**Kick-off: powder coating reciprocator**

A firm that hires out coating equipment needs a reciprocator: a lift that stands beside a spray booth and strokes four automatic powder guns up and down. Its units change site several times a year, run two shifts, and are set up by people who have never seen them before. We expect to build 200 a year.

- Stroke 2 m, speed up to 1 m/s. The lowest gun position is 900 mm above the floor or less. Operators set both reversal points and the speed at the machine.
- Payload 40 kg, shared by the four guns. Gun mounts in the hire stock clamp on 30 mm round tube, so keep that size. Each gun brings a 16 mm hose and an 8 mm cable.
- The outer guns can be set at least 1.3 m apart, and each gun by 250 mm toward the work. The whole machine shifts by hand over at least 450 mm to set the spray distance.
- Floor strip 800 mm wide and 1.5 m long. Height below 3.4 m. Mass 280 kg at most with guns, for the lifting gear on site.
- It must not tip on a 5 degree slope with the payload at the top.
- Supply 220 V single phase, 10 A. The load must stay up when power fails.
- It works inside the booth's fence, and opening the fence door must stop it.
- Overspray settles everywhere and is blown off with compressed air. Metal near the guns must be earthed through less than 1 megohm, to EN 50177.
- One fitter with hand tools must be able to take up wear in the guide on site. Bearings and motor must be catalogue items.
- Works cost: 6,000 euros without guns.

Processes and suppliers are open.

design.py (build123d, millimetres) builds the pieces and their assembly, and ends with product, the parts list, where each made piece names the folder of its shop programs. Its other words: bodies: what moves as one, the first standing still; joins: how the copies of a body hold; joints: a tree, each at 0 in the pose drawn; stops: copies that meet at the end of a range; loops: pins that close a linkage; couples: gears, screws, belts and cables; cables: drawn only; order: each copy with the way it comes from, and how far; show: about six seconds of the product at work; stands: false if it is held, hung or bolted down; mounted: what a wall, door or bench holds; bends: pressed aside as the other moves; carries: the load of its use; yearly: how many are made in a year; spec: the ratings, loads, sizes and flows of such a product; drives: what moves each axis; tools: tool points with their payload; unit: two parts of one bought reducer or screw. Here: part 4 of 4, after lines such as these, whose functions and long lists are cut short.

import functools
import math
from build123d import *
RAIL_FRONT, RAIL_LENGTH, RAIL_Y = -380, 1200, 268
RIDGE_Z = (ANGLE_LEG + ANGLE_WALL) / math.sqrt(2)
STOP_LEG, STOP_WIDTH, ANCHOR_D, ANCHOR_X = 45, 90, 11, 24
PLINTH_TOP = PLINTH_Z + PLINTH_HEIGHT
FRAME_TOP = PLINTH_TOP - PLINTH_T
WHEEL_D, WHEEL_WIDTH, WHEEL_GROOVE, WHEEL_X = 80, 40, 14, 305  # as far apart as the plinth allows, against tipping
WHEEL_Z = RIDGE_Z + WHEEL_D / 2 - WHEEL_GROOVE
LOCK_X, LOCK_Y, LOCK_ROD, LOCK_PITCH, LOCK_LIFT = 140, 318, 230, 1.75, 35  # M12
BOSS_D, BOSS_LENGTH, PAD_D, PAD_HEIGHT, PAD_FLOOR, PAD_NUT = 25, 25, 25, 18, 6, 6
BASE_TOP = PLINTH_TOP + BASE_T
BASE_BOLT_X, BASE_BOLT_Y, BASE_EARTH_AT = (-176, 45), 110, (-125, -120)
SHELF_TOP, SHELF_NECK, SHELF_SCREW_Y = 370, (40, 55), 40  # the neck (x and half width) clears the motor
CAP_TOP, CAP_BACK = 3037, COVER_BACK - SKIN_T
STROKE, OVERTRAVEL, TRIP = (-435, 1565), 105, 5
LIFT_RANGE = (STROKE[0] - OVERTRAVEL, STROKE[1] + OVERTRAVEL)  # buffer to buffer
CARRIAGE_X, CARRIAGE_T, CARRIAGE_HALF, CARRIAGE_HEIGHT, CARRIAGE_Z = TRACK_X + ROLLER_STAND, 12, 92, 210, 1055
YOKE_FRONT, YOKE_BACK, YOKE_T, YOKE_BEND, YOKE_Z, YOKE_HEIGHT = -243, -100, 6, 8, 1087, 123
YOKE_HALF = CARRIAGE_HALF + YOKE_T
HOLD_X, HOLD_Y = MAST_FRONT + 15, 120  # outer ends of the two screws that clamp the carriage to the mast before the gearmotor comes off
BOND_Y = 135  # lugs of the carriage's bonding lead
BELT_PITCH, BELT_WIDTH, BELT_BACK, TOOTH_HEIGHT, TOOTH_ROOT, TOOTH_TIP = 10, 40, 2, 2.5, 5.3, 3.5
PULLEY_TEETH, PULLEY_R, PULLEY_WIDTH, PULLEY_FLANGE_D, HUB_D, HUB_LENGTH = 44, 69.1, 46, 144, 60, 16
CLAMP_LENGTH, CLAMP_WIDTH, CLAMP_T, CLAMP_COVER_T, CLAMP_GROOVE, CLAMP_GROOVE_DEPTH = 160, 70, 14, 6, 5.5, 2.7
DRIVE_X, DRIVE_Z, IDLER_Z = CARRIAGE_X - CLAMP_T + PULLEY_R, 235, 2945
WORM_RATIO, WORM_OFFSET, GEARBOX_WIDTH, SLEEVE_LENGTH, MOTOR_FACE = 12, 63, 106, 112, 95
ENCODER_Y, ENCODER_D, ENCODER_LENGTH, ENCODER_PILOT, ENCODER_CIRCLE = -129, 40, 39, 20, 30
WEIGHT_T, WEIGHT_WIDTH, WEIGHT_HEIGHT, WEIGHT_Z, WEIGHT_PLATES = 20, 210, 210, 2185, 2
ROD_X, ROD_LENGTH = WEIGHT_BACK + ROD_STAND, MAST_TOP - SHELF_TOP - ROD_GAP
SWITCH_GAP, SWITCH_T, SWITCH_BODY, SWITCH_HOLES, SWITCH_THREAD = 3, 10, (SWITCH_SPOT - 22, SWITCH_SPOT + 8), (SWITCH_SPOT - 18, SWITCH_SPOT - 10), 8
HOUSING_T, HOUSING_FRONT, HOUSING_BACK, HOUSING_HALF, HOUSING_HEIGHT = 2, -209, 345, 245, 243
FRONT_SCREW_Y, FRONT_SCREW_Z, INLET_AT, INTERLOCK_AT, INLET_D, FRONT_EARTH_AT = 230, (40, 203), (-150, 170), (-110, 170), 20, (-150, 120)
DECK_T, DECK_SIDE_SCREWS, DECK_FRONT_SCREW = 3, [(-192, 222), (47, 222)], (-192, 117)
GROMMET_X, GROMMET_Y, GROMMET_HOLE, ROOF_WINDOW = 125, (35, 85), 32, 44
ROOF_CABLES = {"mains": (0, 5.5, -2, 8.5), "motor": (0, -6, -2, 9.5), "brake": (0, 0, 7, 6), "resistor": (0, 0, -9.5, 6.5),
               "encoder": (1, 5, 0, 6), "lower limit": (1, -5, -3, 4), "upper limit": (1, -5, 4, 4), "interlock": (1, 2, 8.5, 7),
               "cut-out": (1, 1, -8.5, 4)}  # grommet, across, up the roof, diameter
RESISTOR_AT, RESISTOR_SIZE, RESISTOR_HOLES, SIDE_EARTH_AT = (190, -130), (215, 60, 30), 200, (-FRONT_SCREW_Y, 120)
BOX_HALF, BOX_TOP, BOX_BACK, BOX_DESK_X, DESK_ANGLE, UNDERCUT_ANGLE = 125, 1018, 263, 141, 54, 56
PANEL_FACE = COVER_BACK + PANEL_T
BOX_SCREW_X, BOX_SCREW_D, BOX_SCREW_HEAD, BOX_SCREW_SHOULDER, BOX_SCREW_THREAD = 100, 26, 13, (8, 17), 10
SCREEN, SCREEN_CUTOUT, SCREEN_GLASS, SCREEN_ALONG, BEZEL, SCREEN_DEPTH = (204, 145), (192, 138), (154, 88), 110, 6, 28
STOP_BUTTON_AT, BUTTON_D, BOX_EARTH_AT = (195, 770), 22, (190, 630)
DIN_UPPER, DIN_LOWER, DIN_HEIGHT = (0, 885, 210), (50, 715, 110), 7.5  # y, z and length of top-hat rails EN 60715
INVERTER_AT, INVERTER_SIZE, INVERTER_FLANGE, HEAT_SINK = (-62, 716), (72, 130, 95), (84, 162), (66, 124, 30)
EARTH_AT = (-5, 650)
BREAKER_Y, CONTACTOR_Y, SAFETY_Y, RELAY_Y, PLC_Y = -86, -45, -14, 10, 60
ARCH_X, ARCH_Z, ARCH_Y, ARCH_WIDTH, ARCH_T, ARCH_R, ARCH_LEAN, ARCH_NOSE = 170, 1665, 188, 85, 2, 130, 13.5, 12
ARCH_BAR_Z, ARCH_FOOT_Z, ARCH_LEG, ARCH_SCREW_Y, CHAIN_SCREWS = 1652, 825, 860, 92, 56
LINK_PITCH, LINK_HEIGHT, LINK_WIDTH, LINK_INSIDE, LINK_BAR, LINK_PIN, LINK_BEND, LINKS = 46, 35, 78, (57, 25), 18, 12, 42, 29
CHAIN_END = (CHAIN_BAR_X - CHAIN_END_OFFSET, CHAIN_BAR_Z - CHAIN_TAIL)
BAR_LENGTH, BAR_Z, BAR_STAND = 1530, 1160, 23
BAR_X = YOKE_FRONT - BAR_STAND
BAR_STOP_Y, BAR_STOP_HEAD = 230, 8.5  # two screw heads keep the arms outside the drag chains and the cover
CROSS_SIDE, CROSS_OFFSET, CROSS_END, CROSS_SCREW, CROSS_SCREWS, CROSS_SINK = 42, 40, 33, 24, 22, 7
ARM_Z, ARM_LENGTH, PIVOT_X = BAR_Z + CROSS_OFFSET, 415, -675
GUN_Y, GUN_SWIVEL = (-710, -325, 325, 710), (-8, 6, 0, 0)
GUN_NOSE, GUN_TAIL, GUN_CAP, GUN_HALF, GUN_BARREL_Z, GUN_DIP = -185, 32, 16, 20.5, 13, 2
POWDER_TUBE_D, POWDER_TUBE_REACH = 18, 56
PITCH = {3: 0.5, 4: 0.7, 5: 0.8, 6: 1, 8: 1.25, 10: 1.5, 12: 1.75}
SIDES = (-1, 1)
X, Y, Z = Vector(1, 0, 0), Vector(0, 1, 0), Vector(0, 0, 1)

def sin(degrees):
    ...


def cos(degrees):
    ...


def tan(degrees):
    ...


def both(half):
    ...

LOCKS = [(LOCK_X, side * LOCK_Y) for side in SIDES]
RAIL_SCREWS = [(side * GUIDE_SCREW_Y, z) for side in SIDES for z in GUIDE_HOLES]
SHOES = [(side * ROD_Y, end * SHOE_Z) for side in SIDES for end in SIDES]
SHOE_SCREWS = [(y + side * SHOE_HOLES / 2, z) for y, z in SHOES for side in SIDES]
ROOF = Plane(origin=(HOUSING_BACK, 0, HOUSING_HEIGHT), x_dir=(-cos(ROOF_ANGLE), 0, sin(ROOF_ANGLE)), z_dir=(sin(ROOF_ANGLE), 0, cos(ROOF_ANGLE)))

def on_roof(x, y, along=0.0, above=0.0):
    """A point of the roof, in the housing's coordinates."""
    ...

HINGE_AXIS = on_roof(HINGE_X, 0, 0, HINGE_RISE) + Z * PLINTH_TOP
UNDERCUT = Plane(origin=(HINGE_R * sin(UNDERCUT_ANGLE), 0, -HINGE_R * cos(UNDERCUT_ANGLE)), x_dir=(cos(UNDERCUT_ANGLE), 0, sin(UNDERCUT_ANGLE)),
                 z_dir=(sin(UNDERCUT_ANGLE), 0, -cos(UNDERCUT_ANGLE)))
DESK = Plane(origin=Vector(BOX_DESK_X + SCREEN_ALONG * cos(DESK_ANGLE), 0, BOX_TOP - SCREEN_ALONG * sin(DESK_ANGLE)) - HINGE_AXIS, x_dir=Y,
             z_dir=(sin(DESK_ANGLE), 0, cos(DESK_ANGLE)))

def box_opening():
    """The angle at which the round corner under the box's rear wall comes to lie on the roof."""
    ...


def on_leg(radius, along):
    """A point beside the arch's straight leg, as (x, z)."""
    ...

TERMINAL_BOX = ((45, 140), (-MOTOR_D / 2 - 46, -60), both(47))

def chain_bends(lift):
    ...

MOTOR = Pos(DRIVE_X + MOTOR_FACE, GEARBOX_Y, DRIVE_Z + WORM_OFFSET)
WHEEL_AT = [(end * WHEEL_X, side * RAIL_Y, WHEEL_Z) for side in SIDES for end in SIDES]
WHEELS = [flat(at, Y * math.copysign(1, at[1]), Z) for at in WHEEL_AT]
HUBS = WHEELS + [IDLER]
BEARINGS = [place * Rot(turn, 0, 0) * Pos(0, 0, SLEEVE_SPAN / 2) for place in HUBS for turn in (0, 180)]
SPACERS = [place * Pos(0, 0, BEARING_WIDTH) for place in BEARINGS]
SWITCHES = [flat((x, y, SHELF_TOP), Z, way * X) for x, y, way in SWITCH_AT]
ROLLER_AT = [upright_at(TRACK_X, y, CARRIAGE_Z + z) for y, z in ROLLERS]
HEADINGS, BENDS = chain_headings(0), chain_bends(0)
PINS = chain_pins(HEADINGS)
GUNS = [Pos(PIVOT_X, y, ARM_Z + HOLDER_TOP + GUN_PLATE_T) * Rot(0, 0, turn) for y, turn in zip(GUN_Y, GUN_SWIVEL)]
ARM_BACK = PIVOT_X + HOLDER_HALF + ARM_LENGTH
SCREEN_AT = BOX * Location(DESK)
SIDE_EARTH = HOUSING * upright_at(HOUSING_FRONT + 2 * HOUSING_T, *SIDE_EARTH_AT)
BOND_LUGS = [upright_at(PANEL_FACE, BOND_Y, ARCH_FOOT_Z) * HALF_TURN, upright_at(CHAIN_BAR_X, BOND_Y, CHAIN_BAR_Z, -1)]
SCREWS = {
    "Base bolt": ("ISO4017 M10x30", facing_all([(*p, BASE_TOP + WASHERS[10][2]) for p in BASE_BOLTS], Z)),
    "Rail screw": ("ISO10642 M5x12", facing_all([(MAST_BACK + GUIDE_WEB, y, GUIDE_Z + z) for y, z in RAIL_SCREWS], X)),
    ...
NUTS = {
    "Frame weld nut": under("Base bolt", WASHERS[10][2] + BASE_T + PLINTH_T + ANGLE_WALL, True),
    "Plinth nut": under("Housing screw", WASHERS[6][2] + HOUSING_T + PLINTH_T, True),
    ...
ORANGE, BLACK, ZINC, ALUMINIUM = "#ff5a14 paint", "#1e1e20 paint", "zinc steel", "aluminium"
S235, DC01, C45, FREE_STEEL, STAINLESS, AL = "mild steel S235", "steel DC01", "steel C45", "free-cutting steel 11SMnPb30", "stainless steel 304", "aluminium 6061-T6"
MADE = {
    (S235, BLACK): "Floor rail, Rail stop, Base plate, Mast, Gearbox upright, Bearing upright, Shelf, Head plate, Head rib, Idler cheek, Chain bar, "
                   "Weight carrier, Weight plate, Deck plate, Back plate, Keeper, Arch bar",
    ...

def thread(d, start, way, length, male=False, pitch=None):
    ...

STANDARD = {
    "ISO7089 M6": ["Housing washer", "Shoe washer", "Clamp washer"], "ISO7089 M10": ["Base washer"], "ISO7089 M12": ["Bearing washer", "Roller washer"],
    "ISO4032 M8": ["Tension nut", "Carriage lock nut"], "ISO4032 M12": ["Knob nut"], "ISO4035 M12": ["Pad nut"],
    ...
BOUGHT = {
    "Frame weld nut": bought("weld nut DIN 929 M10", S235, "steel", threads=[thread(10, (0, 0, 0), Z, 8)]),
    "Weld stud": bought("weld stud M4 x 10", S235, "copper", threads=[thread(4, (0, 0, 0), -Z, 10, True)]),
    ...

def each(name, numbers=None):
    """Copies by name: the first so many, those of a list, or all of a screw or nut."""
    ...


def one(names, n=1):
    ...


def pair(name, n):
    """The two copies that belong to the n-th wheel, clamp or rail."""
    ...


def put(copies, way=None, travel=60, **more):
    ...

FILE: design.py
def axis_of(place):
    return Plane(place).z_dir


def fit(name, numbers=None, places=None, travel=None, **more):
    """Steps that bring screws, nuts or washers in along their own axes."""
    places = places or (SCREWS[name][1] if name in SCREWS else NUTS[name])
    travel = travel or (int(SCREWS[name][0].rpartition("x")[2]) + 4 if name in SCREWS else 20)
    ways = {}
    for n in numbers or range(1, len(places) + 1):
        ways.setdefault(tuple(round(v, 6) + 0.0 for v in axis_of(places[n - 1])), []).append(f"{name}-{n}")
    return [put(copies, way, travel, **more) for way, copies in ways.items()]


def group(name, steps, way, travel):
    return [{"group": name, "steps": steps}, put("@" + name, way, travel)]


def hub(name, n):
    """A wheel or the idler with its two bearings, the sleeve between them and the spacers."""
    rings = [put(one("Bearing outer ring, Bearing inner ring", k), axis_of(BEARINGS[k - 1]), 20) for k in (2 * n - 1, 2 * n)]
    return [put(name), rings[1], put(f"Bearing sleeve-{n}", axis_of(HUBS[n - 1])), rings[0], *fit("Bearing spacer", (2 * n - 1, 2 * n), SPACERS)]


def nuts_of(sheet):
    """The numbers of the housing's clinch nuts that sit in this sheet."""
    owner = lambda y: "Front panel" if abs(y) < DECK_FRONT_SCREW[1] + 1 else "Near side" if y < 0 else "Far side"
    return [n for n, place in enumerate(NUTS["Housing nut"], 1) if owner(place.position.Y) == sheet]


def clinched(sheet, side):
    """A side of the housing gets its nuts, and the near one its earth stud, before it is welded."""
    nuts = [put(f"Housing nut-{n}", path=[list(axis_of(NUTS["Housing nut"][n - 1]) * 10), [0, -side * 150, 0]]) for n in nuts_of(sheet)]
    return group(sheet.lower(), [put(f"{sheet}-1"), *nuts, *[put("Earth stud-1", -X, 20)] * (side < 0)], side * Y, 130)


def joint(name, kind, on, moves, at, axis, limits=None, **more):
    return {"name": name, "type": kind, "on": on, "moves": moves, "at": list(at), "axis": list(axis), **({"range": list(limits)} if limits else {}), **more}


FOUR, CHAINS = (1, 2, 3, 4), (("near", 0, -ARCH_Y), ("far", 1, ARCH_Y))
WHEEL_STANDOFF = math.sqrt((WHEEL_D / 2) ** 2 - (WHEEL_Z - STOP_LEG) ** 2)
TRAVEL_RANGE = (RAIL_FRONT + WHEEL_STANDOFF + WHEEL_X, RAIL_FRONT + RAIL_LENGTH - WHEEL_STANDOFF - WHEEL_X)
LOCK_RANGE = (-LOCK_LIFT / LOCK_PITCH * 360, (FRAME_TOP - BOSS_LENGTH - LOCK_LIFT - PAD_HEIGHT - PAD_NUT) / LOCK_PITCH * 360)  # from the floor up to the boss
LOCKED = {"lock 1": LOCK_RANGE[0], "lock 2": LOCK_RANGE[0]}
BOX_SCREW_RELEASE, BOX_OPEN, SWIVEL_STOP = 360 * (BOX_SCREW_SHOULDER[1] + BOX_SCREW_THREAD + 1) / PITCH[6], box_opening(), 120
TURN_PER_MM = 360 / (PULLEY_TEETH * BELT_PITCH)
OUT_ROOM = BAR_LENGTH / 2 - GUN_Y[3] - CROSS_SIDE / 2
BETWEEN_ROOM = GUN_Y[3] - GUN_Y[2] - CROSS_SIDE
IN_ROOM = GUN_Y[2] - CROSS_SIDE / 2 - BAR_STOP_Y - BAR_STOP_HEAD / 2
SPACING_RANGES = [(-OUT_ROOM, BETWEEN_ROOM), (-BETWEEN_ROOM, IN_ROOM), (-IN_ROOM, BETWEEN_ROOM), (-BETWEEN_ROOM, OUT_ROOM)]
REACH_RANGE = (BAR_X + CROSS_SIDE / 2 - ARM_BACK, BAR_X - CROSS_SIDE / 2 - PIVOT_X - GUN_TAIL - GUN_CAP - POWDER_TUBE_REACH - 0.2)
STRAIGHT = {f"swivel {n}": -GUN_SWIVEL[n - 1] for n in FOUR}
COVERED = [n for n, place in enumerate(SCREWS["Rail screw"][1], 1) if abs(place.position.Z - CARRIAGE_Z) < CARRIAGE_HEIGHT / 2 + 10]
RUNNER = ["Carriage plate-1", *each("Roller stud", 2), *each("Eccentric stud", 2), *[copy for name in ("Striker", "Guide roller", "Roller washer", "Roller nut") for copy in each(name, 4)]]
RUN_DOWN = {copy: [0, 0, -300] for copy in RUNNER}
FREE_PINS = (1, LINKS // 2 + 1)


def stroke(start, end, steps):
    """The carriage runs at 1 m/s between ramps, and the chains' loops roll along with it."""
    moves = []
    for k in range(1, steps + 1):
        lift = start + (end - start) * k / steps
        pins = {f"{side} chain {i}": round(bend - BENDS[i - 1], 2) for side, _, _ in CHAINS for i, bend in enumerate(chain_bends(lift), 1) if i not in FREE_PINS}
        moves.append({"move": {"lift": round(lift, 1), **pins}, "seconds": round(abs(end - start) / steps / 1000 * (1.6 if k in (1, steps) else 1), 3), "steady": True})
    return moves


def cable(d, finish, *corners, on_box=0, body="base"):
    """Straight runs between the corners, bent at 3.5 d. The last on_box corners move with the control box."""
    line = [Vector(*p) for p in corners]
    ways = [(b - a).normalized() for a, b in zip(line, line[1:])]
    through = []
    for i, corner in enumerate(line):
        before, after = ways[max(i - 1, 0)], ways[min(i, len(ways) - 1)]
        lead, owner = 3.5 * d * tan(before.get_angle(after) / 2), "control box" if i >= len(line) - on_box else body
        ends = [(corner - before * lead, before), (corner + after * lead, after)] if lead > 0.5 else [(corner, after)]
        through += [waypoint(owner, at, way) for at, way in ends]
    return {"d": d, "finish": finish, "through": through}


def waypoint(body, at, way):
    return [body, [round(v, 1) for v in at], [round(v, 3) for v in way]]


def through_roof(name, above=28):
    """Three corners that lead a cable from below through its hole in a grommet of the box's floor."""
    grommet, across, along, _ = ROOF_CABLES[name]
    below, over = (on_roof(GROMMET_X, GROMMET_Y[grommet] + across, along, height) + Z * PLINTH_TOP for height in (-30, above))
    return [below - Z * 55, below, over]


def into_terminals(x, way):
    return [(x, terminal(way), TERMINALS_Z[0] - 35), (x, terminal(way), TERMINALS_Z[0])]


def terminal(way):
    return DIN_LOWER[0] + (way - 6.5) * 6.2


def link(finish, x, start, end, level, d=2.5):
    """A core, or a thin cable, between two terminals, each given as (y, z), that crosses at this level."""
    return cable(d, finish, (x, *start), (x, start[0], level), (x, end[0], level), (x, *end))


def over_sill(start, end, lift=0):
    """Four corners that take a cable from y = start on the back plate's side to y = end in the box. It crosses beside the hinges, clear of the sill's swing."""
    return [HINGE_AXIS + ROOF.x_dir * (along + lift) + ROOF.z_dir * (above + lift) + Y * y for along, above, y in ((36, 62, start), (50, 14, end), (14, 52, end), (20, 90, end))]


def to_button(shift, at):
    """Four cores from the safety relay to a button."""
    start, end = SAFETY_Y + shift, 56 + shift
    return cable(5, SIGNAL, (128, start, PLC_Z[0]), (128, start, 812), (215, start, 780), *over_sill(start, end + 35, shift / 2),
                 (248, end, 660), (248, end, at[1]), (at[0], end, at[1]), (at[0], BOX_HALF - 42, at[1]), on_box=7)


def bonding_lead():
    """From the back plate up the far arch and through its drag chain to the chain bar."""
    r, (start, end) = ARCH_R - 12, ((place * Pos(0, 16, 2.5)).position for place in BOND_LUGS)
    in_arch = lambda point: Vector(ARCH_X + point[0], ARCH_Y, ARCH_Z + point[1])
    heading = lambda degrees: Vector(cos(degrees), 0, -sin(degrees))
    foot = in_arch(on_leg(r, ARCH_LEG + 20))
    through = cable(4, POWER, start, (start.X, BOND_Y, foot.Z), foot, in_arch(on_leg(r, 0)))["through"]
    through += [waypoint("base", in_arch((r * cos(a), r * sin(a))), heading(270 - a)) for a in range(30, 181, 30)]
    through += [waypoint(f"far link {i}", Vector(x, ARCH_Y, z) + heading(a) * LINK_PITCH / 2, heading(a)) for i, ((x, z), a) in enumerate(zip(PINS, HEADINGS), 1)]
    x, top = CHAIN_END[0] - 4, end.Z + 22
    through += cable(4, POWER, (x, ARCH_Y, CHAIN_END[1] + 10), (x, ARCH_Y, top), (end.X, BOND_Y, top), end, body="carriage")["through"]
    return {"d": 4, "finish": POWER, "through": through}


# Wiring
TERMINALS_Z, MODULE_Z, RELAY_Z, PLC_Z = ([z + side * height / 2 for side in SIDES] for z, height in ((DIN_LOWER[1], 48), (DIN_UPPER[1], 82), (DIN_UPPER[1], 70), (DIN_UPPER[1], 90)))
INVERTER_Z, INVERTER_SIDE = [INVERTER_AT[1] + z for z in both(INVERTER_SIZE[1] / 2)], INVERTER_AT[0] + INVERTER_SIZE[0] / 2
BREAKER_N, BREAKER_L = BREAKER_Y - 9, BREAKER_Y + 9
CONTACTOR_L, CONTACTOR_N, CONTACTOR_MIRROR, CONTACTOR_COIL = (CONTACTOR_Y + (i - 1.5) * 8.5 for i in range(4))
SAFETY_WAYS = [SAFETY_Y + (i - 1.5) * 5 for i in range(4)]
LIVE, NEUTRAL, EARTH, CONTROL, POWER, SIGNAL = "brown plastic", "blue plastic", "#7fae22 plastic", "red plastic", "black rubber", "grey plastic"
MOTOR_TOP, INLET_Z, LUG_X = MOTOR.position.Z + TERMINAL_BOX[2][1], PLINTH_TOP + INLET_AT[1], PANEL_FACE + 2.5
MOTOR_WAY, BRAKE_WAY, RESISTOR_WAY = through_roof("motor", 40), through_roof("brake"), through_roof("resistor", 26)
LOWER_LEAD, UPPER_LEAD = ((place * Pos(-SWITCH_T / 2, 0, SWITCH_BODY[0])).position for place in SWITCHES)
RESISTOR_END = Vector(RESISTOR_AT[0] + RESISTOR_HOLES / 2 - 9, RESISTOR_AT[1], PLINTH_TOP + 15)
SCREEN_PLUG = (SCREEN_AT * Pos(-52, -SCREEN_CUTOUT[1] / 2 + 0.5, -16)).position
CABLES = [
    # Mains, 3 x 1.5 mm2. Each cable of several cores ends as one at its terminals
    cable(8.5, POWER, (HOUSING_FRONT + 20, INLET_AT[0], INLET_Z), (130, INLET_AT[0], INLET_Z), (130, GROMMET_Y[0] + 5.5, 430), *through_roof("mains"), *into_terminals(108, 4)),
    # Motor, 4 x 1.5 mm2 screened, and brake, 4 x 0.75 mm2
    cable(9.5, POWER, (MOTOR_WAY[0].X, MOTOR_WAY[0].Y, MOTOR_TOP), *MOTOR_WAY[1:], (150, INVERTER_AT[0], 610), (150, INVERTER_AT[0], INVERTER_Z[0])),
    cable(6, POWER, (BRAKE_WAY[0].X, BRAKE_WAY[0].Y, MOTOR_TOP), *BRAKE_WAY[1:], *into_terminals(95, 1.5)),
    # Encoder, 4 x 0.25 mm2 screened, and the limit switches, 3 x 0.25 mm2, which leave the shelf between its buffers
    cable(6, SIGNAL, (DRIVE_X, ENCODER_Y - ENCODER_LENGTH, DRIVE_Z), (DRIVE_X, -200, DRIVE_Z), (165, -200, DRIVE_Z), (165, -200, 330), (165, GROMMET_Y[1] + 5, 450),
          *through_roof("encoder"), *into_terminals(106, 11.5)),
    cable(4, SIGNAL, LOWER_LEAD, (LOWER_LEAD.X, 0, SHELF_TOP + 5), (LOWER_LEAD.X, -28, SHELF_TOP + 5), (-78, -42, SHELF_TOP + 5), (-78, -95, SHELF_TOP + 5), (-30, -100, 365), (150, -100, 365),
          (150, GROMMET_Y[1] - 5, 450), *through_roof("lower limit"), *into_terminals(106, 9)),
    cable(4, SIGNAL, UPPER_LEAD, (UPPER_LEAD.X, UPPER_LEAD.Y, SHELF_TOP + 11), (-68, -30, SHELF_TOP + 11), (-68, -86, SHELF_TOP + 11), (-20, -92, 365), (88, -92, 365), (88, -60, 450),
          (88, GROMMET_Y[1] - 5, 450), *through_roof("upper limit"), *into_terminals(96, 7)),
    # The booth's door switch and the station beside it, 12 x 0.25 mm2 to the safety relay, and the resistor's thermal cut-out, 2 x 0.5 mm2
    cable(7, SIGNAL, (HOUSING_FRONT + 20, INTERLOCK_AT[0], INLET_Z), (50, INTERLOCK_AT[0], INLET_Z), (100, INTERLOCK_AT[0], 430), (100, GROMMET_Y[1] + 2, 430),
          *through_roof("interlock"), (140, 36, 660), (140, 36, 790), (128, SAFETY_Y + 4, 812), (128, SAFETY_Y + 4, PLC_Z[0])),
    cable(4, SIGNAL, RESISTOR_END - Y * 18, RESISTOR_END + Vector(40, -18, 0), (RESISTOR_END.X + 40, RESISTOR_END.Y - 18, 370), (200, GROMMET_Y[1] + 1, 450),
          *through_roof("cut-out"), *into_terminals(112, 8)),
    # Terminals to breaker, contactor and inverter, 1.5 mm2
    link(LIVE, 108, (terminal(4), TERMINALS_Z[1]), (BREAKER_L, MODULE_Z[0]), 808), link(NEUTRAL, 102, (terminal(5), TERMINALS_Z[1]), (BREAKER_N, MODULE_Z[0]), 814),
    link(LIVE, 108, (BREAKER_L, MODULE_Z[1]), (CONTACTOR_L, MODULE_Z[1]), 940), link(NEUTRAL, 114, (BREAKER_N, MODULE_Z[1]), (CONTACTOR_N, MODULE_Z[1]), 945),
    *[cable(2.5, core, (120, y, MODULE_Z[0]), (120, y, INVERTER_Z[1])) for core, y in ((LIVE, CONTACTOR_L), (NEUTRAL, CONTACTOR_N))],
    # Breaker to the PLC and the safety relay, and to the contactor's coil: the neutral straight, the live through the safety relay's first contact
    link(LIVE, 96, (BREAKER_L, MODULE_Z[1]), (PLC_Y - 28, PLC_Z[1]), 955), link(NEUTRAL, 90, (BREAKER_N, MODULE_Z[1]), (PLC_Y - 21, PLC_Z[1]), 960),
    link(LIVE, 120, (BREAKER_L, MODULE_Z[1]), (SAFETY_WAYS[0], PLC_Z[1]), 950), link(NEUTRAL, 84, (BREAKER_N, MODULE_Z[1]), (SAFETY_WAYS[1], PLC_Z[1]), 950),
    link(NEUTRAL, 102, (BREAKER_N, MODULE_Z[1]), (CONTACTOR_COIL, MODULE_Z[1]), 945), link(CONTROL, 114, (SAFETY_WAYS[3], PLC_Z[0]), (CONTACTOR_COIL, MODULE_Z[0]), 828),
    # Safety relay: the contactor's mirror contact in its reset loop, the stop button, the terminals of cut-out and limits, the PLC's 24 V and input X5,
    # and the station's start and jog, which go on to inputs X6 and X7
    link(CONTROL, 108, (CONTACTOR_MIRROR, MODULE_Z[1]), (SAFETY_WAYS[2], PLC_Z[1]), 942), link(CONTROL, 90, (CONTACTOR_MIRROR, MODULE_Z[0]), (SAFETY_WAYS[0], PLC_Z[0]), 828),
    to_button(-3, STOP_BUTTON_AT),
    cable(6, SIGNAL, (94, SAFETY_Y, PLC_Z[0]), (94, SAFETY_Y, 800), (94, terminal(7), 770), (94, terminal(7), TERMINALS_Z[1])),
    link(SIGNAL, 114, (SAFETY_WAYS[3], PLC_Z[1]), (PLC_Y - 14, PLC_Z[1]), 948, 4),
    link(SIGNAL, 120, (SAFETY_WAYS[3], PLC_Z[0]), (PLC_Y - 21, PLC_Z[0]), 820, 4),
    # Brake: the relay's coil and the inverter's enable and brake output, 4 x 0.5 mm2; the relay's contacts behind the contactor
    cable(5, SIGNAL, (102, RELAY_Y, RELAY_Z[0]), (102, RELAY_Y, 765), (102, INVERTER_SIDE, 765)),
    link(LIVE, 84, (CONTACTOR_L, MODULE_Z[0]), (RELAY_Y - 4.5, RELAY_Z[0]), 822), link(NEUTRAL, 88, (CONTACTOR_N, MODULE_Z[0]), (terminal(2), TERMINALS_Z[1]), 804),
    cable(5, POWER, (84, RELAY_Y + 5, RELAY_Z[0]), (84, RELAY_Y + 5, TERMINALS_Z[1])),
    # Earth, from the inlet to the studs of the front panel, the housing and the mast's foot, and from its terminal to the back plate's stud and the inverter
    cable(2.5, EARTH, (HOUSING_FRONT + 20, INLET_AT[0], INLET_Z - 6), (HOUSING_FRONT + 32, INLET_AT[0], INLET_Z - 6), (HOUSING_FRONT + 32, INLET_AT[0], INLET_Z - 24),
          (HOUSING_FRONT + 4.5, INLET_AT[0], INLET_Z - 24), (HOUSING_FRONT + 4.5, FRONT_EARTH_AT[0], PLINTH_TOP + FRONT_EARTH_AT[1] + 16)),
    cable(2.5, EARTH, (HOUSING_FRONT + 20, INLET_AT[0] - 6, INLET_Z), (-175, INLET_AT[0] - 6, INLET_Z), (-175, SIDE_EARTH_AT[0], INLET_Z),
          (HOUSING_FRONT + 6.5, SIDE_EARTH_AT[0], INLET_Z), (SIDE_EARTH * Pos(0, 16, 2.5)).position),
    cable(2.5, EARTH, (HOUSING_FRONT + 20, INLET_AT[0] + 6, INLET_Z), (-155, INLET_AT[0] + 6, INLET_Z), (-155, BASE_EARTH_AT[1], 260), (-155, BASE_EARTH_AT[1], BASE_TOP + 2.5),
          (BASE_EARTH_AT[0] - 16, BASE_EARTH_AT[1], BASE_TOP + 2.5)),
    cable(2.5, EARTH, (LUG_X, EARTH_AT[0], EARTH_AT[1] + 16), (LUG_X, EARTH_AT[0], 678), (86, terminal(3), 678), (86, terminal(3), TERMINALS_Z[0])),
    cable(2.5, EARTH, (108, terminal(3), TERMINALS_Z[1]), (108, terminal(3), 752), (118, 0, 752), (118, INVERTER_SIDE, 752)),
    # Bonding wire to the stud in the box, across the hinge, and the black lead, 4 mm2, that earths the carriage
    cable(2.5, EARTH, (LUG_X, EARTH_AT[0], EARTH_AT[1] + 16), (LUG_X, EARTH_AT[0], 688), (190, 2, 670), *over_sill(2, 102, -3)[:3], (BOX_EARTH_AT[0], BOX_HALF - 4, 590),
          (BOX_EARTH_AT[0], BOX_HALF - 4, BOX_EARTH_AT[1] - 16), on_box=4),
    bonding_lead(),
    # Sensors to the PLC, 7 x 0.25 mm2; PLC to inverter, 8 x 0.25 mm2 with the enable chain; inverter to the braking resistor, which the plinth cools, 3 x 0.75 mm2 with earth
    cable(6, SIGNAL, (100, terminal(9), TERMINALS_Z[1]), (100, terminal(9), PLC_Z[0])),
    cable(6, SIGNAL, (127, PLC_Y - 28, PLC_Z[0]), (127, PLC_Y - 28, 765), (150, 0, 765), (150, INVERTER_SIDE, 765)),
    cable(6.5, POWER, RESISTOR_END + Y * 18, RESISTOR_END + Vector(40, 18, 0), (RESISTOR_END.X + 40, RESISTOR_END.Y + 18, 370), (190, GROMMET_Y[0], 460), *RESISTOR_WAY[1:],
          (160, INVERTER_AT[0] + 22, 595), (160, INVERTER_AT[0] + 22, INVERTER_Z[0])),
    # Screen, 4 x 0.5 mm2, also across the hinge
    cable(5, SIGNAL, (125, PLC_Y - 14, PLC_Z[0]), (125, PLC_Y - 14, 800), (215, PLC_Y - 14, 760), *over_sill(PLC_Y - 14, SCREEN_PLUG.Y, 6), SCREEN_PLUG - DESK.y_dir * 25, SCREEN_PLUG, on_box=5),
]

product = {
    "name": "Powder coating reciprocator, 2 m stroke, with four guns",
    "yearly": 200,
    "pieces": {
        **{name: {"folder": name.lower().replace(" ", "_"), "material": material, "finish": finish} for (material, finish), names in MADE.items() for name in names.split(", ")},
        "Lock boss": {"folder": "lock_boss", "material": S235, "finish": ORANGE, "threads": [thread(12, (0, 0, 0), Z, BOSS_LENGTH)]},
        "Yoke": {"folder": "yoke", "material": S235, "finish": BLACK, "threads": [thread(8, (HOLD_X, side * YOKE_HALF, YOKE_HEIGHT / 2), -side * Y, YOKE_T) for side in SIDES]},
        **{use: {"bought": name, "finish": "blackened steel" if use == "Swivel screw" else ZINC} for use, (name, _) in SCREWS.items()},
        **{piece: {"bought": name} for name, pieces in STANDARD.items() for piece in pieces},
        **BOUGHT,
    },
    "bodies": {
        "rails": each("Floor rail", 2) + each("Rail stop", 4),
        "base": [
            *one("Plinth, Base plate, Mast, Gearbox upright, Bearing upright, Shelf, Head plate, Guide rail, Worm box, Motor stator, Motor brake, Motor cowl, Flange bearing, Encoder, "
                 "Encoder bracket, Idler spindle, Belt, Cap, Cover, Hatch, Near brush, Far brush, Near side, Far side, Housing back, Front panel, Mains inlet, Inlet nut, "
                 "Interlock socket, Interlock nut, Back plate, Keeper, Upper DIN rail, Lower DIN rail, Breaker, Contactor, Safety relay, Brake relay, PLC, Terminals, Inverter, "
                 "Braking resistor, Power grommet, Signal grommet, Arch bar, Bond lug, Bond screw, Earth stud"),
            *[copy for n in (1, 2) for copy in one("Cross member, Lock boss, Idler cheek, Guide shaft, Switch bracket, Limit switch, Bearing washer, Guide rod, "
                                                   "Head rib, Brush holder, Housing gusset, Deck plate, Access plate, Hinge foot, Arch floor, Chain fixed end", n)],
            *[copy for n in FOUR for copy in one("Wheel beam, Wheel axle, Axle clip, Base washer, Housing washer, Arch cheek", n)],
            *each("Bearing inner ring", 10), *each("Bearing spacer", 10), *each("Bearing sleeve", 5), *each("Buffer", 8), *each("Arch strap", 6),
            *each("Earth lug", (1, 2, 4, 5)), *each("Earth nut", (1, 3)),
            *[copy for name in ("Frame weld nut, Base bolt, Rail screw, Switch screw, Switch foot screw, Gearbox screw, Bearing bolt, Encoder screw, Encoder foot screw, Tension screw, "
                                "Tension nut, Rod bolt, Rod pin, Cover nut, Cover screw, Housing nut, Roof nut, Housing screw, Front screw, Deck screw, Access screw, Panel screw, "
                                "DIN rail screw, Inverter screw, Resistor screw, Earth screw, Hinge foot screw, Arch bar screw, Arch foot screw, Arch foot nut, Arch top screw, "
                                "Arch top nut, Front earth screw, Base earth screw, Plinth nut, Resistor nut, Bearing nut, Brush screw, Brush nut, Hatch screw, Hatch nut").split(", ")
              for copy in each(name)],
        ],
        **{f"wheel {n}": [f"Wheel-{n}", *pair("Bearing outer ring", n)] for n in FOUR},
        **{f"lock {n}": one("Lock rod, Lock knob, Knob nut, Lock pad, Pad nut", n) for n in (1, 2)},
        "carriage": [*one("Carriage plate, Yoke, Chain bar, Belt clamp, Clamp nut plate, Crossbar"), *one("Bond lug, Bond screw", 2), *each("Tube plug", (5, 6)),
                     *[copy for n in (1, 2) for copy in one("Roller stud, Eccentric stud, Brush ramp, Bar clamp, Chain moving end", n)],
                     *[copy for n in FOUR for copy in one("Striker, Roller washer, Roller nut, Clamp bolt, Clamp washer", n)],
                     *[copy for name in ("Yoke screw", "Carriage lock screw", "Carriage lock nut", "Carriage belt screw", "Chain screw", "Chain nut", "Bar clamp screw", "Bar clamp nut", "Bar stop screw") for copy in each(name)]],
        **{f"roller {n}": [f"Guide roller-{n}"] for n in FOUR},
        "counterweight": [*one("Weight carrier, Clamp cover"), "Belt clamp-2", *each("Weight plate", WEIGHT_PLATES), *each("Weight shoe", 8),
                          *each("Weight bolt"), *each("Shoe screw"), *each("Shoe washer", len(SHOE_SCREWS)), *each("Weight belt screw")],
        "drive shaft": [*one("Drive shaft, Drive pulley, Worm wheel, Flange bearing ring, Coupling, Encoder shaft, Pulley set screw, Bearing set screw"), *each("Key", 2), *each("Coupling set screw")],
        "rotor": one("Motor rotor, Worm"),
        "idler": ["Idler pulley-1", *pair("Bearing outer ring", 5)],
        "control box": [*one("Box shell, Box side, Box button side, Box rim, Box gasket, Touch screen, Screen glass, Stop button, Button nut, Weld stud"),
                        *each("Screen clamp", 2), *each("Screen screw"), *each("Hinge leaf", 2), *each("Hinge leaf screw"), "Earth lug-3", "Earth nut-2"],
        "box screw": ["Box screw-1"],
        **{f"clamp {n}": [f"Cross clamp-{n}", *pair("Spacing screw", n), *pair("Reach screw", n)] for n in FOUR},
        **{f"arm {n}": one("Gun arm, Gun holder, Holder screw, Tube plug", n) for n in FOUR},
        **{f"gun {n}": one("Gun plate, Gun screw, Swivel screw, Swivel washer, Gun body, Gun back, Gun tube, Gun nut, Gun nozzle", n) for n in FOUR},
        **{f"{side} link {i}": [f"Chain link-{k * LINKS + i}"] for side, k, _ in CHAINS for i in range(1, LINKS + 1)},
    },

    "joins": [
        # MAG fillet welds on rails, frame and mast; TIG on the sheet, ground flush outside; the studs by capacitor discharge
        *[[f"Rail stop-{n}", f"Floor rail-{(n + 1) // 2}", "weld"] for n in FOUR],
        *[[copy, "Plinth-1", "weld"] for copy in each("Wheel beam", 4) + each("Cross member", 2) + each("Lock boss", 2)],
        *[[f"Cross member-{a}", f"Wheel beam-{b}", "weld"] for a in (1, 2) for b in (2, 3)],
        *[[f"Frame weld nut-{n}", f"Cross member-{(n + 1) // 2}", "weld"] for n in FOUR],
        *[[copy, "Mast-1", "weld"] for copy in one("Base plate, Gearbox upright, Bearing upright, Shelf, Head plate")],
        *[[a, b, "weld"] for a in one("Gearbox upright, Bearing upright") for b in one("Base plate, Shelf")],
        *[[copy, "Head plate-1", "weld"] for copy in each("Idler cheek", 2) + each("Head rib", 2)],
        *[[f"Head rib-{n}", f"Idler cheek-{n}", "weld"] for n in (1, 2)],
        *[[copy, "Carriage plate-1", "weld"] for copy in each("Striker", 4)],
        *[[copy, "Yoke-1", "weld"] for copy in ("Chain bar-1", *each("Brush ramp", 2))],
        *[[copy, "Housing back-1", "weld"] for copy in one("Near side, Far side")],
        ["Housing gusset-1", "Near side-1", "weld"], ["Housing gusset-2", "Far side-1", "weld"],
        *[[a, b, "weld"] for a in one("Box side, Box button side") for b in one("Box shell, Box rim")],
        ["Box rim-1", "Box shell-1", "weld"], ["Weld stud-1", "Box button side-1", "weld"], ["Keeper-1", "Back plate-1", "weld"],
        *[[f"Arch cheek-{n}", f"Arch floor-{(n + 1) // 2}", "weld"] for n in FOUR],
        *[[f"Arch strap-{3 * k + i}", cheek, "weld"] for k in (0, 1) for i in (1, 2, 3) for cheek in pair("Arch cheek", k + 1)],
        *[[ring, f"Wheel-{n}" if n < 5 else "Idler pulley-1", "press"] for n in range(1, 6) for ring in pair("Bearing outer ring", n)],
        *[[f"Axle clip-{n}", f"Wheel axle-{n}", "snap"] for n in FOUR],
        *[[nut, "Plinth-1", "press"] for nut in each("Plinth nut") + each("Resistor nut")],
        *[[nut, "Cover-1", "press"] for nut in each("Cover nut") + each("Brush nut") + each("Hatch nut")],
        ["Earth stud-1", "Near side-1", "press"],
        *[[nut, "Housing back-1", "press"] for nut in each("Roof nut")],
        *[[nut, f"{sheet}-1", "press"] for sheet in ("Front panel", "Near side", "Far side") for nut in each("Housing nut", nuts_of(sheet))],
        *[[f"Tube plug-{n}", f"Gun arm-{n}" if n < 5 else "Crossbar-1", "press"] for n in range(1, 7)],
        *[[copy, "Crossbar-1", "clamp"] for copy in each("Bar clamp", 2)],
        ["Box gasket-1", "Box rim-1", "glue"],
        *[[copy, "Back plate-1", "snap"] for copy in one("Power grommet, Signal grommet")],
        *[[copy, "Upper DIN rail-1", "snap"] for copy in one("Breaker, Contactor, Safety relay, Brake relay, PLC")],
        ["Terminals-1", "Lower DIN rail-1", "snap"],
    ],
    "joints": [
        # The base stands loose on the rails, guided by its wheels' vees, and the locks hold it
        joint("travel", "slide", "rails", "base", (0, -RAIL_Y, RIDGE_Z), X, TRAVEL_RANGE),
        *[joint(f"wheel {n}", "hinge", "base", f"wheel {n}", WHEEL_AT[n - 1], Y) for n in FOUR],
        *[joint(f"lock {n}", "screw", "base", f"lock {n}", (*LOCKS[n - 1], FRAME_TOP), Z, LOCK_RANGE, pitch=LOCK_PITCH) for n in (1, 2)],
        # From buffer to buffer: the limit switches trip in the overtravel beyond each end of the 2 m stroke
        joint("lift", "slide", "base", "carriage", (CARRIAGE_X, 0, CARRIAGE_Z), Z, LIFT_RANGE),
        *[joint(f"roller {n}", "hinge", "carriage", f"roller {n}", ROLLER_AT[n - 1].position, X) for n in FOUR],
        joint("counterweight", "slide", "base", "counterweight", (ROD_X, 0, WEIGHT_Z), Z, (-LIFT_RANGE[1], -LIFT_RANGE[0])),
        joint("drive shaft", "hinge", "base", "drive shaft", (DRIVE_X, 0, DRIVE_Z), Y),
        joint("rotor", "hinge", "base", "rotor", MOTOR.position, X),
        joint("idler", "hinge", "base", "idler", (DRIVE_X, 0, IDLER_Z), Y),
        joint("box screw", "screw", "base", "box screw", (BOX_SCREW_X, 0, BOX_TOP), Z, (0, BOX_SCREW_RELEASE), pitch=PITCH[6], comes_out=True),
        # The two torque hinges, 16 Nm together, hold the box wherever it is let go; its weight gives 14 Nm at most
        joint("control box", "hinge", "base", "control box", HINGE_AXIS, Y, (0, BOX_OPEN), after={"box screw": BOX_SCREW_RELEASE}, holds_by=one("Hinge leaf, Hinge foot")),
        *[joint(f"spacing {n}", "slide", "carriage", f"clamp {n}", (BAR_X, GUN_Y[n - 1], BAR_Z), Y, SPACING_RANGES[n - 1], after=STRAIGHT, holds_by=[f"Cross clamp-{n}", "Crossbar-1"]) for n in FOUR],
        *[joint(f"reach {n}", "slide", f"clamp {n}", f"arm {n}", (BAR_X, GUN_Y[n - 1], ARM_Z), X, REACH_RANGE, after=STRAIGHT, holds_by=one("Cross clamp, Gun arm", n)) for n in FOUR],
        *[joint(f"swivel {n}", "hinge", f"arm {n}", f"gun {n}", GUNS[n - 1].position, Z, (-SWIVEL_STOP - turn, SWIVEL_STOP - turn), holds_by=one("Gun plate, Gun holder", n))
          for n, turn in zip(FOUR, GUN_SWIVEL)],
        *[joint(f"{side} chain {i}", "hinge", f"{side} link {i - 1}" if i > 1 else "base", f"{side} link {i}", (PINS[i - 1][0], y, PINS[i - 1][1]), Y,
                (-BENDS[i - 1] - 1, LINK_BEND - BENDS[i - 1]), limp=True) for side, _, y in CHAINS for i in range(1, LINKS + 1)],
    ],
    "stops": [
        {"joint": "travel", "at": TRAVEL_RANGE[0], "between": ["Wheel-1", "Rail stop-1"]},
        {"joint": "travel", "at": TRAVEL_RANGE[1], "between": ["Wheel-2", "Rail stop-2"]},
        {"joint": "lift", "at": LIFT_RANGE[0], "between": ["Striker-1", "Buffer-1"]},
        {"joint": "lift", "at": LIFT_RANGE[1], "between": ["Striker-3", "Buffer-5"]},
        *[{"joint": f"lock {n}", "at": LOCK_RANGE[1], "between": one("Pad nut, Lock boss", n)} for n in (1, 2)],
        {"joint": "control box", "at": BOX_OPEN, "between": one("Box shell, Housing back")},
        {"joint": "spacing 2", "at": IN_ROOM, "between": ["Cross clamp-2", "Bar stop screw-1"]},
        {"joint": "spacing 3", "at": -IN_ROOM, "between": ["Cross clamp-3", "Bar stop screw-2"]},
    ],
    # The ramps lift the bristles over the yoke's legs, which never touch them
    "bends": [["Near brush-1", "Brush ramp-1"], ["Far brush-1", "Brush ramp-2"]],
    "loops": [{"between": [f"{side} link {LINKS}", "carriage"], "at": [CHAIN_END[0], y, CHAIN_END[1]], "axis": [0, 1, 0]} for side, _, y in CHAINS],
    "couples": [
        *[{"follows": f"wheel {n}", "drive": "travel", "between": [f"Wheel-{n}", f"Floor rail-{(n + 1) // 2}"], "friction": True} for n in FOUR],
        *[{"follows": f"roller {n}", "drive": "lift", "between": [f"Guide roller-{n}", f"Guide shaft-{(n + 1) // 2}"], "friction": True} for n in FOUR],
        {"follows": "drive shaft", "drive": "lift", "ratio": TURN_PER_MM, "between": ["Drive pulley-1", "Belt clamp-1"]},
        {"follows": "counterweight", "drive": "drive shaft", "ratio": -1 / TURN_PER_MM, "between": ["Belt clamp-2", "Drive pulley-1"]},
        {"follows": "idler", "drive": "drive shaft", "between": ["Idler pulley-1", "Drive pulley-1"], "belt": "Belt-1"},
        {"follows": "rotor", "drive": "drive shaft", "ratio": WORM_RATIO, "between": ["Worm-1", "Worm wheel-1"], "unit": True},
    ],
    # The inverter runs the motor from 0.5 to 60 Hz, which is top speed, and gives 150 % for a minute
    "drives": [{"joint": "lift", "by": ["Motor stator-1", "Motor rotor-1"], "rated": 620, "peak": 930, "speed": 1000, "brake": True}],
    "tools": [{"on": "Crossbar-1", "at": [BAR_X, 0, BAR_Z], "payload_kg": 40}],
    # 220 V mains, 10 A, cut off by its plug: inlet > terminals > breaker > contactor > inverter > motor (3.5 A, 5.3 A peak); the chopper feeds the braking resistor (2 A peak).
    # 220 V behind the contactor, 0.2 A: brake relay > terminals > motor brake, which holds when it has no current. The relay's second contact cuts its DC side: it falls in within 30 ms.
    # 220 V behind the breaker: PLC (10 W), safety relay (4 W), and the contactor's coil through the safety relay's first contact.
    # 24 V from the safety relay, two channels: stop button > the station's stop button and the booth's door switch, both at the interlock socket > the resistor's cut-out (first channel only).
    # Once dropped, it closes only when the reset button is pressed and let go, and only if the contactor's mirror contact shows that this has opened.
    # 24 V from the PLC, 0.4 A: touch screen (RS-485), encoder (inputs X0, X1), and the enable chain, which no program can bridge:
    # safety relay's second contact > lower limit switch (X2) > upper limit switch (X3) > inverter's enable > inverter's brake output > coil of the brake relay.
    # So the brake lifts only once the motor has torque. The reset button's second contact bridges the limits while it is held, to jog off one.
    # PLC outputs Y0, Y1 and RS-485 run the inverter, which starts only on a new run edge. Its fault contact goes to X4, the safety relay's NC to X5; either ends the cycle.
    # The station outside the fence door is bought and comes loose with its lead. It has reset, start, jog up, jog down and stop.
    # Jog up closes X6, jog down X7 and start both, read after 50 ms; a jog runs only while it is held. The two jog buttons block each other, as both at once would read as start. The touch screen only takes settings.
    # Earth: inlet > front panel, housing, mast foot and terminals > back plate, control box, inverter, motor and resistor.
    # Back plate > bonding lead > chain bar, yoke and carriage > bare clamps, plated bar and bare arms > holders and gun plates, whose seats are masked. The counterweight is earthed by its shoes.
    # The gun controllers and their hoses belong to the booth.
    "cables": CABLES,
    "order": [
        put(each("Floor rail", 2)),
        put(each("Rail stop", (1, 3)), -X), put(each("Rail stop", (2, 4)), X),
        *group("trolley", [
            put("Plinth-1"), *fit("Plinth nut"), *fit("Resistor nut"), put(each("Lock boss", 2), -Z, 120), put(each("Wheel beam", 4), -Z, 120),
            *[step for n in (1, 2) for step in group(f"member {n}", [put(f"Cross member-{n}"), put(pair("Frame weld nut", n), -Z)], -Z, 120)],
            *[step for n in FOUR for step in (*group(f"wheel {n}", hub(f"Wheel-{n}", n), -Z, 120), put(f"Wheel axle-{n}", -axis_of(WHEELS[n - 1]), 80), put(f"Axle clip-{n}", -Z, 60))],
            put(each("Lock rod", 2), Z, 160), put(each("Pad nut", 2), -Z), put(each("Lock pad", 2), -Z),
        ], Z, 150),
        *group("mast", [
            put("Base plate-1"), put("Mast-1", Z), put(one("Gearbox upright, Bearing upright"), X, 200), put("Shelf-1", X, 250),
            *group("head", [put("Head plate-1"), put(each("Idler cheek", 2), Z), put("Head rib-1", -Y), put("Head rib-2", Y)], Z, 60),
        ], Z, 200),
        put(each("Base washer", 4), Z, 20), *fit("Base bolt"), put("Earth lug-5", Z, 20), *fit("Base earth screw"),
        # The carriage plate runs onto the rail from its end; once the rail is on the mast, the eccentric studs are turned until the rollers have no play
        *group("guide", [
            put(["Guide rail-1", *each("Guide shaft", 2)]),
            *group("runner", [
                put("Carriage plate-1"), put(each("Striker", 4), X),
                *[put([f"Guide roller-{n}", stud], -X) for n, stud in enumerate(each("Roller stud", 2) + each("Eccentric stud", 2), 1)],
                put(each("Roller washer", 4), X, 30), *fit("Roller nut", travel=30),
            ], -Z, 800),
        ], X, 80),
        *fit("Rail screw", [n for n in range(1, len(RAIL_SCREWS) + 1) if n not in COVERED], travel=40), *fit("Rail screw", COVERED, travel=40, aside=RUN_DOWN),
        put(each("Buffer", 4), Z, 20), put(each("Buffer", (5, 6, 7, 8)), -Z, 20),
        put("Guide rod-1", -Y), put("Guide rod-2", Y), *fit("Rod bolt"), *fit("Rod pin"),
        # Drive: the gearmotor goes onto the shaft last, and comes off it without the pulley being moved
        put("Drive pulley-1", X, 160),
        *group("shaft", [put("Drive shaft-1"), put(each("Key", 2), X, 20)], -Y, 280), *fit("Pulley set screw"),
        put(one("Flange bearing, Flange bearing ring"), -Y, 80), put(each("Bearing washer", 2), -Y, 20), put(each("Bearing nut"), X, 120), *fit("Bearing bolt"),
        put(one("Worm box, Worm wheel, Worm, Motor stator, Motor rotor, Motor brake, Motor cowl"), Y, 125), *fit("Gearbox screw", travel=130), *fit("Bearing set screw"),
        put(each("Knob nut", 2), Z), put(each("Lock knob", 2), Z), put("Coupling-1", -Y),
        *group("encoder", [put("Encoder bracket-1"), put(one("Encoder, Encoder shaft"), -Y), *fit("Encoder screw")], -Y, 80), *fit("Encoder foot screw"), *fit("Coupling set screw"),
        *group("idler", hub("Idler pulley-1", 5), Z, 200), put("Idler spindle-1", -Y, 160),
        put(each("Tension nut"), X), *fit("Tension screw"),
        # The clamp is closed on both ends of the slack belt, in full view; then the carriage is run over it and bolted to it
        put("Belt-1", in_place="threaded"), put("Belt clamp-1", X, 40, aside=RUN_DOWN), put("Clamp nut plate-1", Z, CLAMP_LENGTH + 10, aside=RUN_DOWN),
        *fit("Carriage belt screw", aside=RUN_DOWN), put(each("Clamp washer", 4), X, 20), *fit("Clamp bolt"),
        *group("yoke", [put("Yoke-1"), put("Chain bar-1", -Z), put("Brush ramp-1", -Y), put("Brush ramp-2", Y)], -X, 200), *fit("Yoke screw"),
        *fit("Carriage lock screw"), *fit("Carriage lock nut", travel=30),
        put("Belt clamp-2", -X, 40),
        *group("counterweight", [put("Weight carrier-1"), *[put(copy, -X) for copy in each("Weight plate", WEIGHT_PLATES)], *fit("Weight bolt")], -Y, 260),
        *[put(f"Weight shoe-{n}", path=[[0, 0, z], [-20, 0, 0], [0, 2 * y, 0]]) for n, (y, z) in enumerate(SHOES, 1)], put(each("Weight shoe", (5, 6, 7, 8)), X),
        put(each("Shoe washer", len(SHOE_SCREWS)), X, 20), *fit("Shoe screw"),
        put("Clamp cover-1", X), *fit("Weight belt screw"),
        *[step for n, way in ((1, -X), (2, X)) for step in group(f"switch {n}", [put(f"Switch bracket-{n}"), put(f"Limit switch-{n}", way), *fit("Switch screw", (2 * n - 1, 2 * n))], Z, 80)],
        put(each("Switch foot screw", (1, 2)), path=[[0, 0, 60], [0, -200, 0]]), *fit("Switch foot screw", (3, 4)),
        # Covers
        put("Cap-1", Z, 200),
        *group("cover", [put("Cover-1"), *fit("Cover nut"), *fit("Brush nut"), *fit("Hatch nut")], X, 260), *fit("Cover screw"),
        put(["Brush holder-1", "Near brush-1"], -Y), put(["Brush holder-2", "Far brush-1"], Y), *fit("Brush screw"), put("Hatch-1", Y, 20), *fit("Hatch screw"),
        put("Braking resistor-1", Z), *fit("Resistor screw"),
        *group("housing", [
            put("Housing back-1"), *fit("Roof nut"), *clinched("Near side", -1), *clinched("Far side", 1),
            put(each("Housing gusset", 2), -X),
            *[put(copy, path=[[20, 0, 0], [0, 40, 0], [-120, 0, 0]]) for copy in ("Earth lug-4", "Earth nut-3")],
        ], X, 620),
        put(each("Housing washer", 4), Z, 20), *fit("Housing screw"),
        *group("front", [
            put("Front panel-1"), *fit("Housing nut", nuts_of("Front panel")), put(one("Mains inlet, Interlock socket"), -X), put(one("Inlet nut, Interlock nut"), X),
            *fit("Front earth screw"), put("Earth lug-2", X), put("Earth nut-1", X),
        ], -X, 80),
        *fit("Front screw"), put(each("Deck plate", (1,)), -Y, 200), put(each("Deck plate", (2,)), Y, 200), *fit("Deck screw"),
        put("Access plate-1", -Y, 20), put("Access plate-2", Y, 20), *fit("Access screw"),
        # Control box
        *group("panel", [
            put("Back plate-1"), put("Keeper-1", X), put(one("Power grommet, Signal grommet"), ROOF.z_dir, 20), put(one("Upper DIN rail, Lower DIN rail, Inverter, Earth lug"), X),
            *fit("DIN rail screw"), *fit("Inverter screw"), *fit("Earth screw"), put(one("Breaker, Contactor, Safety relay, Brake relay, PLC, Terminals"), X),
        ], X, 100),
        *fit("Panel screw"),
        *[put(one("Hinge foot, Hinge leaf", n), ROOF.z_dir, 30) for n in (1, 2)], *fit("Hinge foot screw"),
        *group("box", [
            put("Box shell-1"), put("Box rim-1", -Y, 260), put("Box side-1", -Y), put("Box button side-1", Y), put("Box gasket-1", -X),
            put("Stop button-1", Y), put("Button nut-1", -Y),
            *[put(copy, path=[[0, -40, 0], [-150, 0, 0]]) for copy in ("Weld stud-1", "Earth lug-3", "Earth nut-2")],
            put(one("Touch screen, Screen glass"), DESK.z_dir), put(each("Screen clamp", 2), -DESK.z_dir, 30), *fit("Screen screw"),
        ], UNDERCUT.x_dir, 300),
        *fit("Hinge leaf screw"), put("Box screw-1", Z, 40),
        # Arches and drag chains
        put("Bond lug-1", X, 20), put("Bond lug-2", -X, 20), *fit("Bond screw"), put("Arch bar-1", X), *fit("Arch bar screw"),
        *[step for n in (1, 2) for step in group(f"arch {n}", [
            put(f"Arch floor-{n}"), put(f"Arch cheek-{2 * n - 1}", -Y), put(f"Arch cheek-{2 * n}", Y), put(each("Arch strap", range(3 * n - 2, 3 * n + 1)), X)], X, 100)],
        *fit("Arch foot screw"), *fit("Arch foot nut"),
        put(each("Chain fixed end", 2), -X, 40), *fit("Arch top screw"), *fit("Arch top nut"),
        put(each("Chain moving end", 2), -X, 40), *fit("Chain screw"), *fit("Chain nut"),
        # Each chain comes ready linked, and snaps onto its end brackets
        *[put(each("Chain link", (i, LINKS + i)), in_place="opened") for i in range(1, LINKS + 1)],
        # Crossbar and guns
        put(each("Bar clamp", 2), -X), put("Crossbar-1", -Y, BAR_LENGTH), *fit("Bar clamp screw"), *fit("Bar clamp nut", travel=14), *fit("Bar stop screw"),
        *[put(f"Cross clamp-{n}", side * Y, 500) for n, side in ((2, -1), (1, -1), (3, 1), (4, 1))], *fit("Spacing screw"),
        put("Tube plug-5", -Y), put("Tube plug-6", Y),
        *[step for n in FOUR for step in group(f"arm {n}", [
            put(f"Gun arm-{n}"), put(f"Gun holder-{n}", -X), *fit("Holder screw", (n,)), put(f"Gun plate-{n}", Z), put(f"Swivel washer-{n}", -Z), *fit("Swivel screw", (n,))], -X, 80)],
        *fit("Reach screw"), put(each("Tube plug", 4), X, 30),
        *[put(one("Gun body, Gun back, Gun tube, Gun nut, Gun nozzle", n), Z) for n in FOUR], put(each("Gun screw", 4), -Z, 30),
    ],
    "show": [
        {"move": {"travel": 400}, "seconds": 0.7}, {"move": {"travel": 0}, "seconds": 0.7}, {"move": LOCKED, "seconds": 0.5},
        *stroke(0, STROKE[1], 20), *stroke(STROKE[1], STROKE[0], 25), *stroke(STROKE[0], 0, 6),
        {"move": dict.fromkeys(LOCKED, 0), "seconds": 0.4},
    ],
    # Only the rails are anchored, through their stops and by the user's own anchors; the machine stands on them by its weight
    "stands": False,
    "mounted": each("Rail stop", 4),
    "carries": [{"on": each("Gun plate", 4), "newtons": 400}],
    "spec": {"size": [None, None, CAP_TOP], "grams": 231000, "volts": 220, "watts": 750},
}
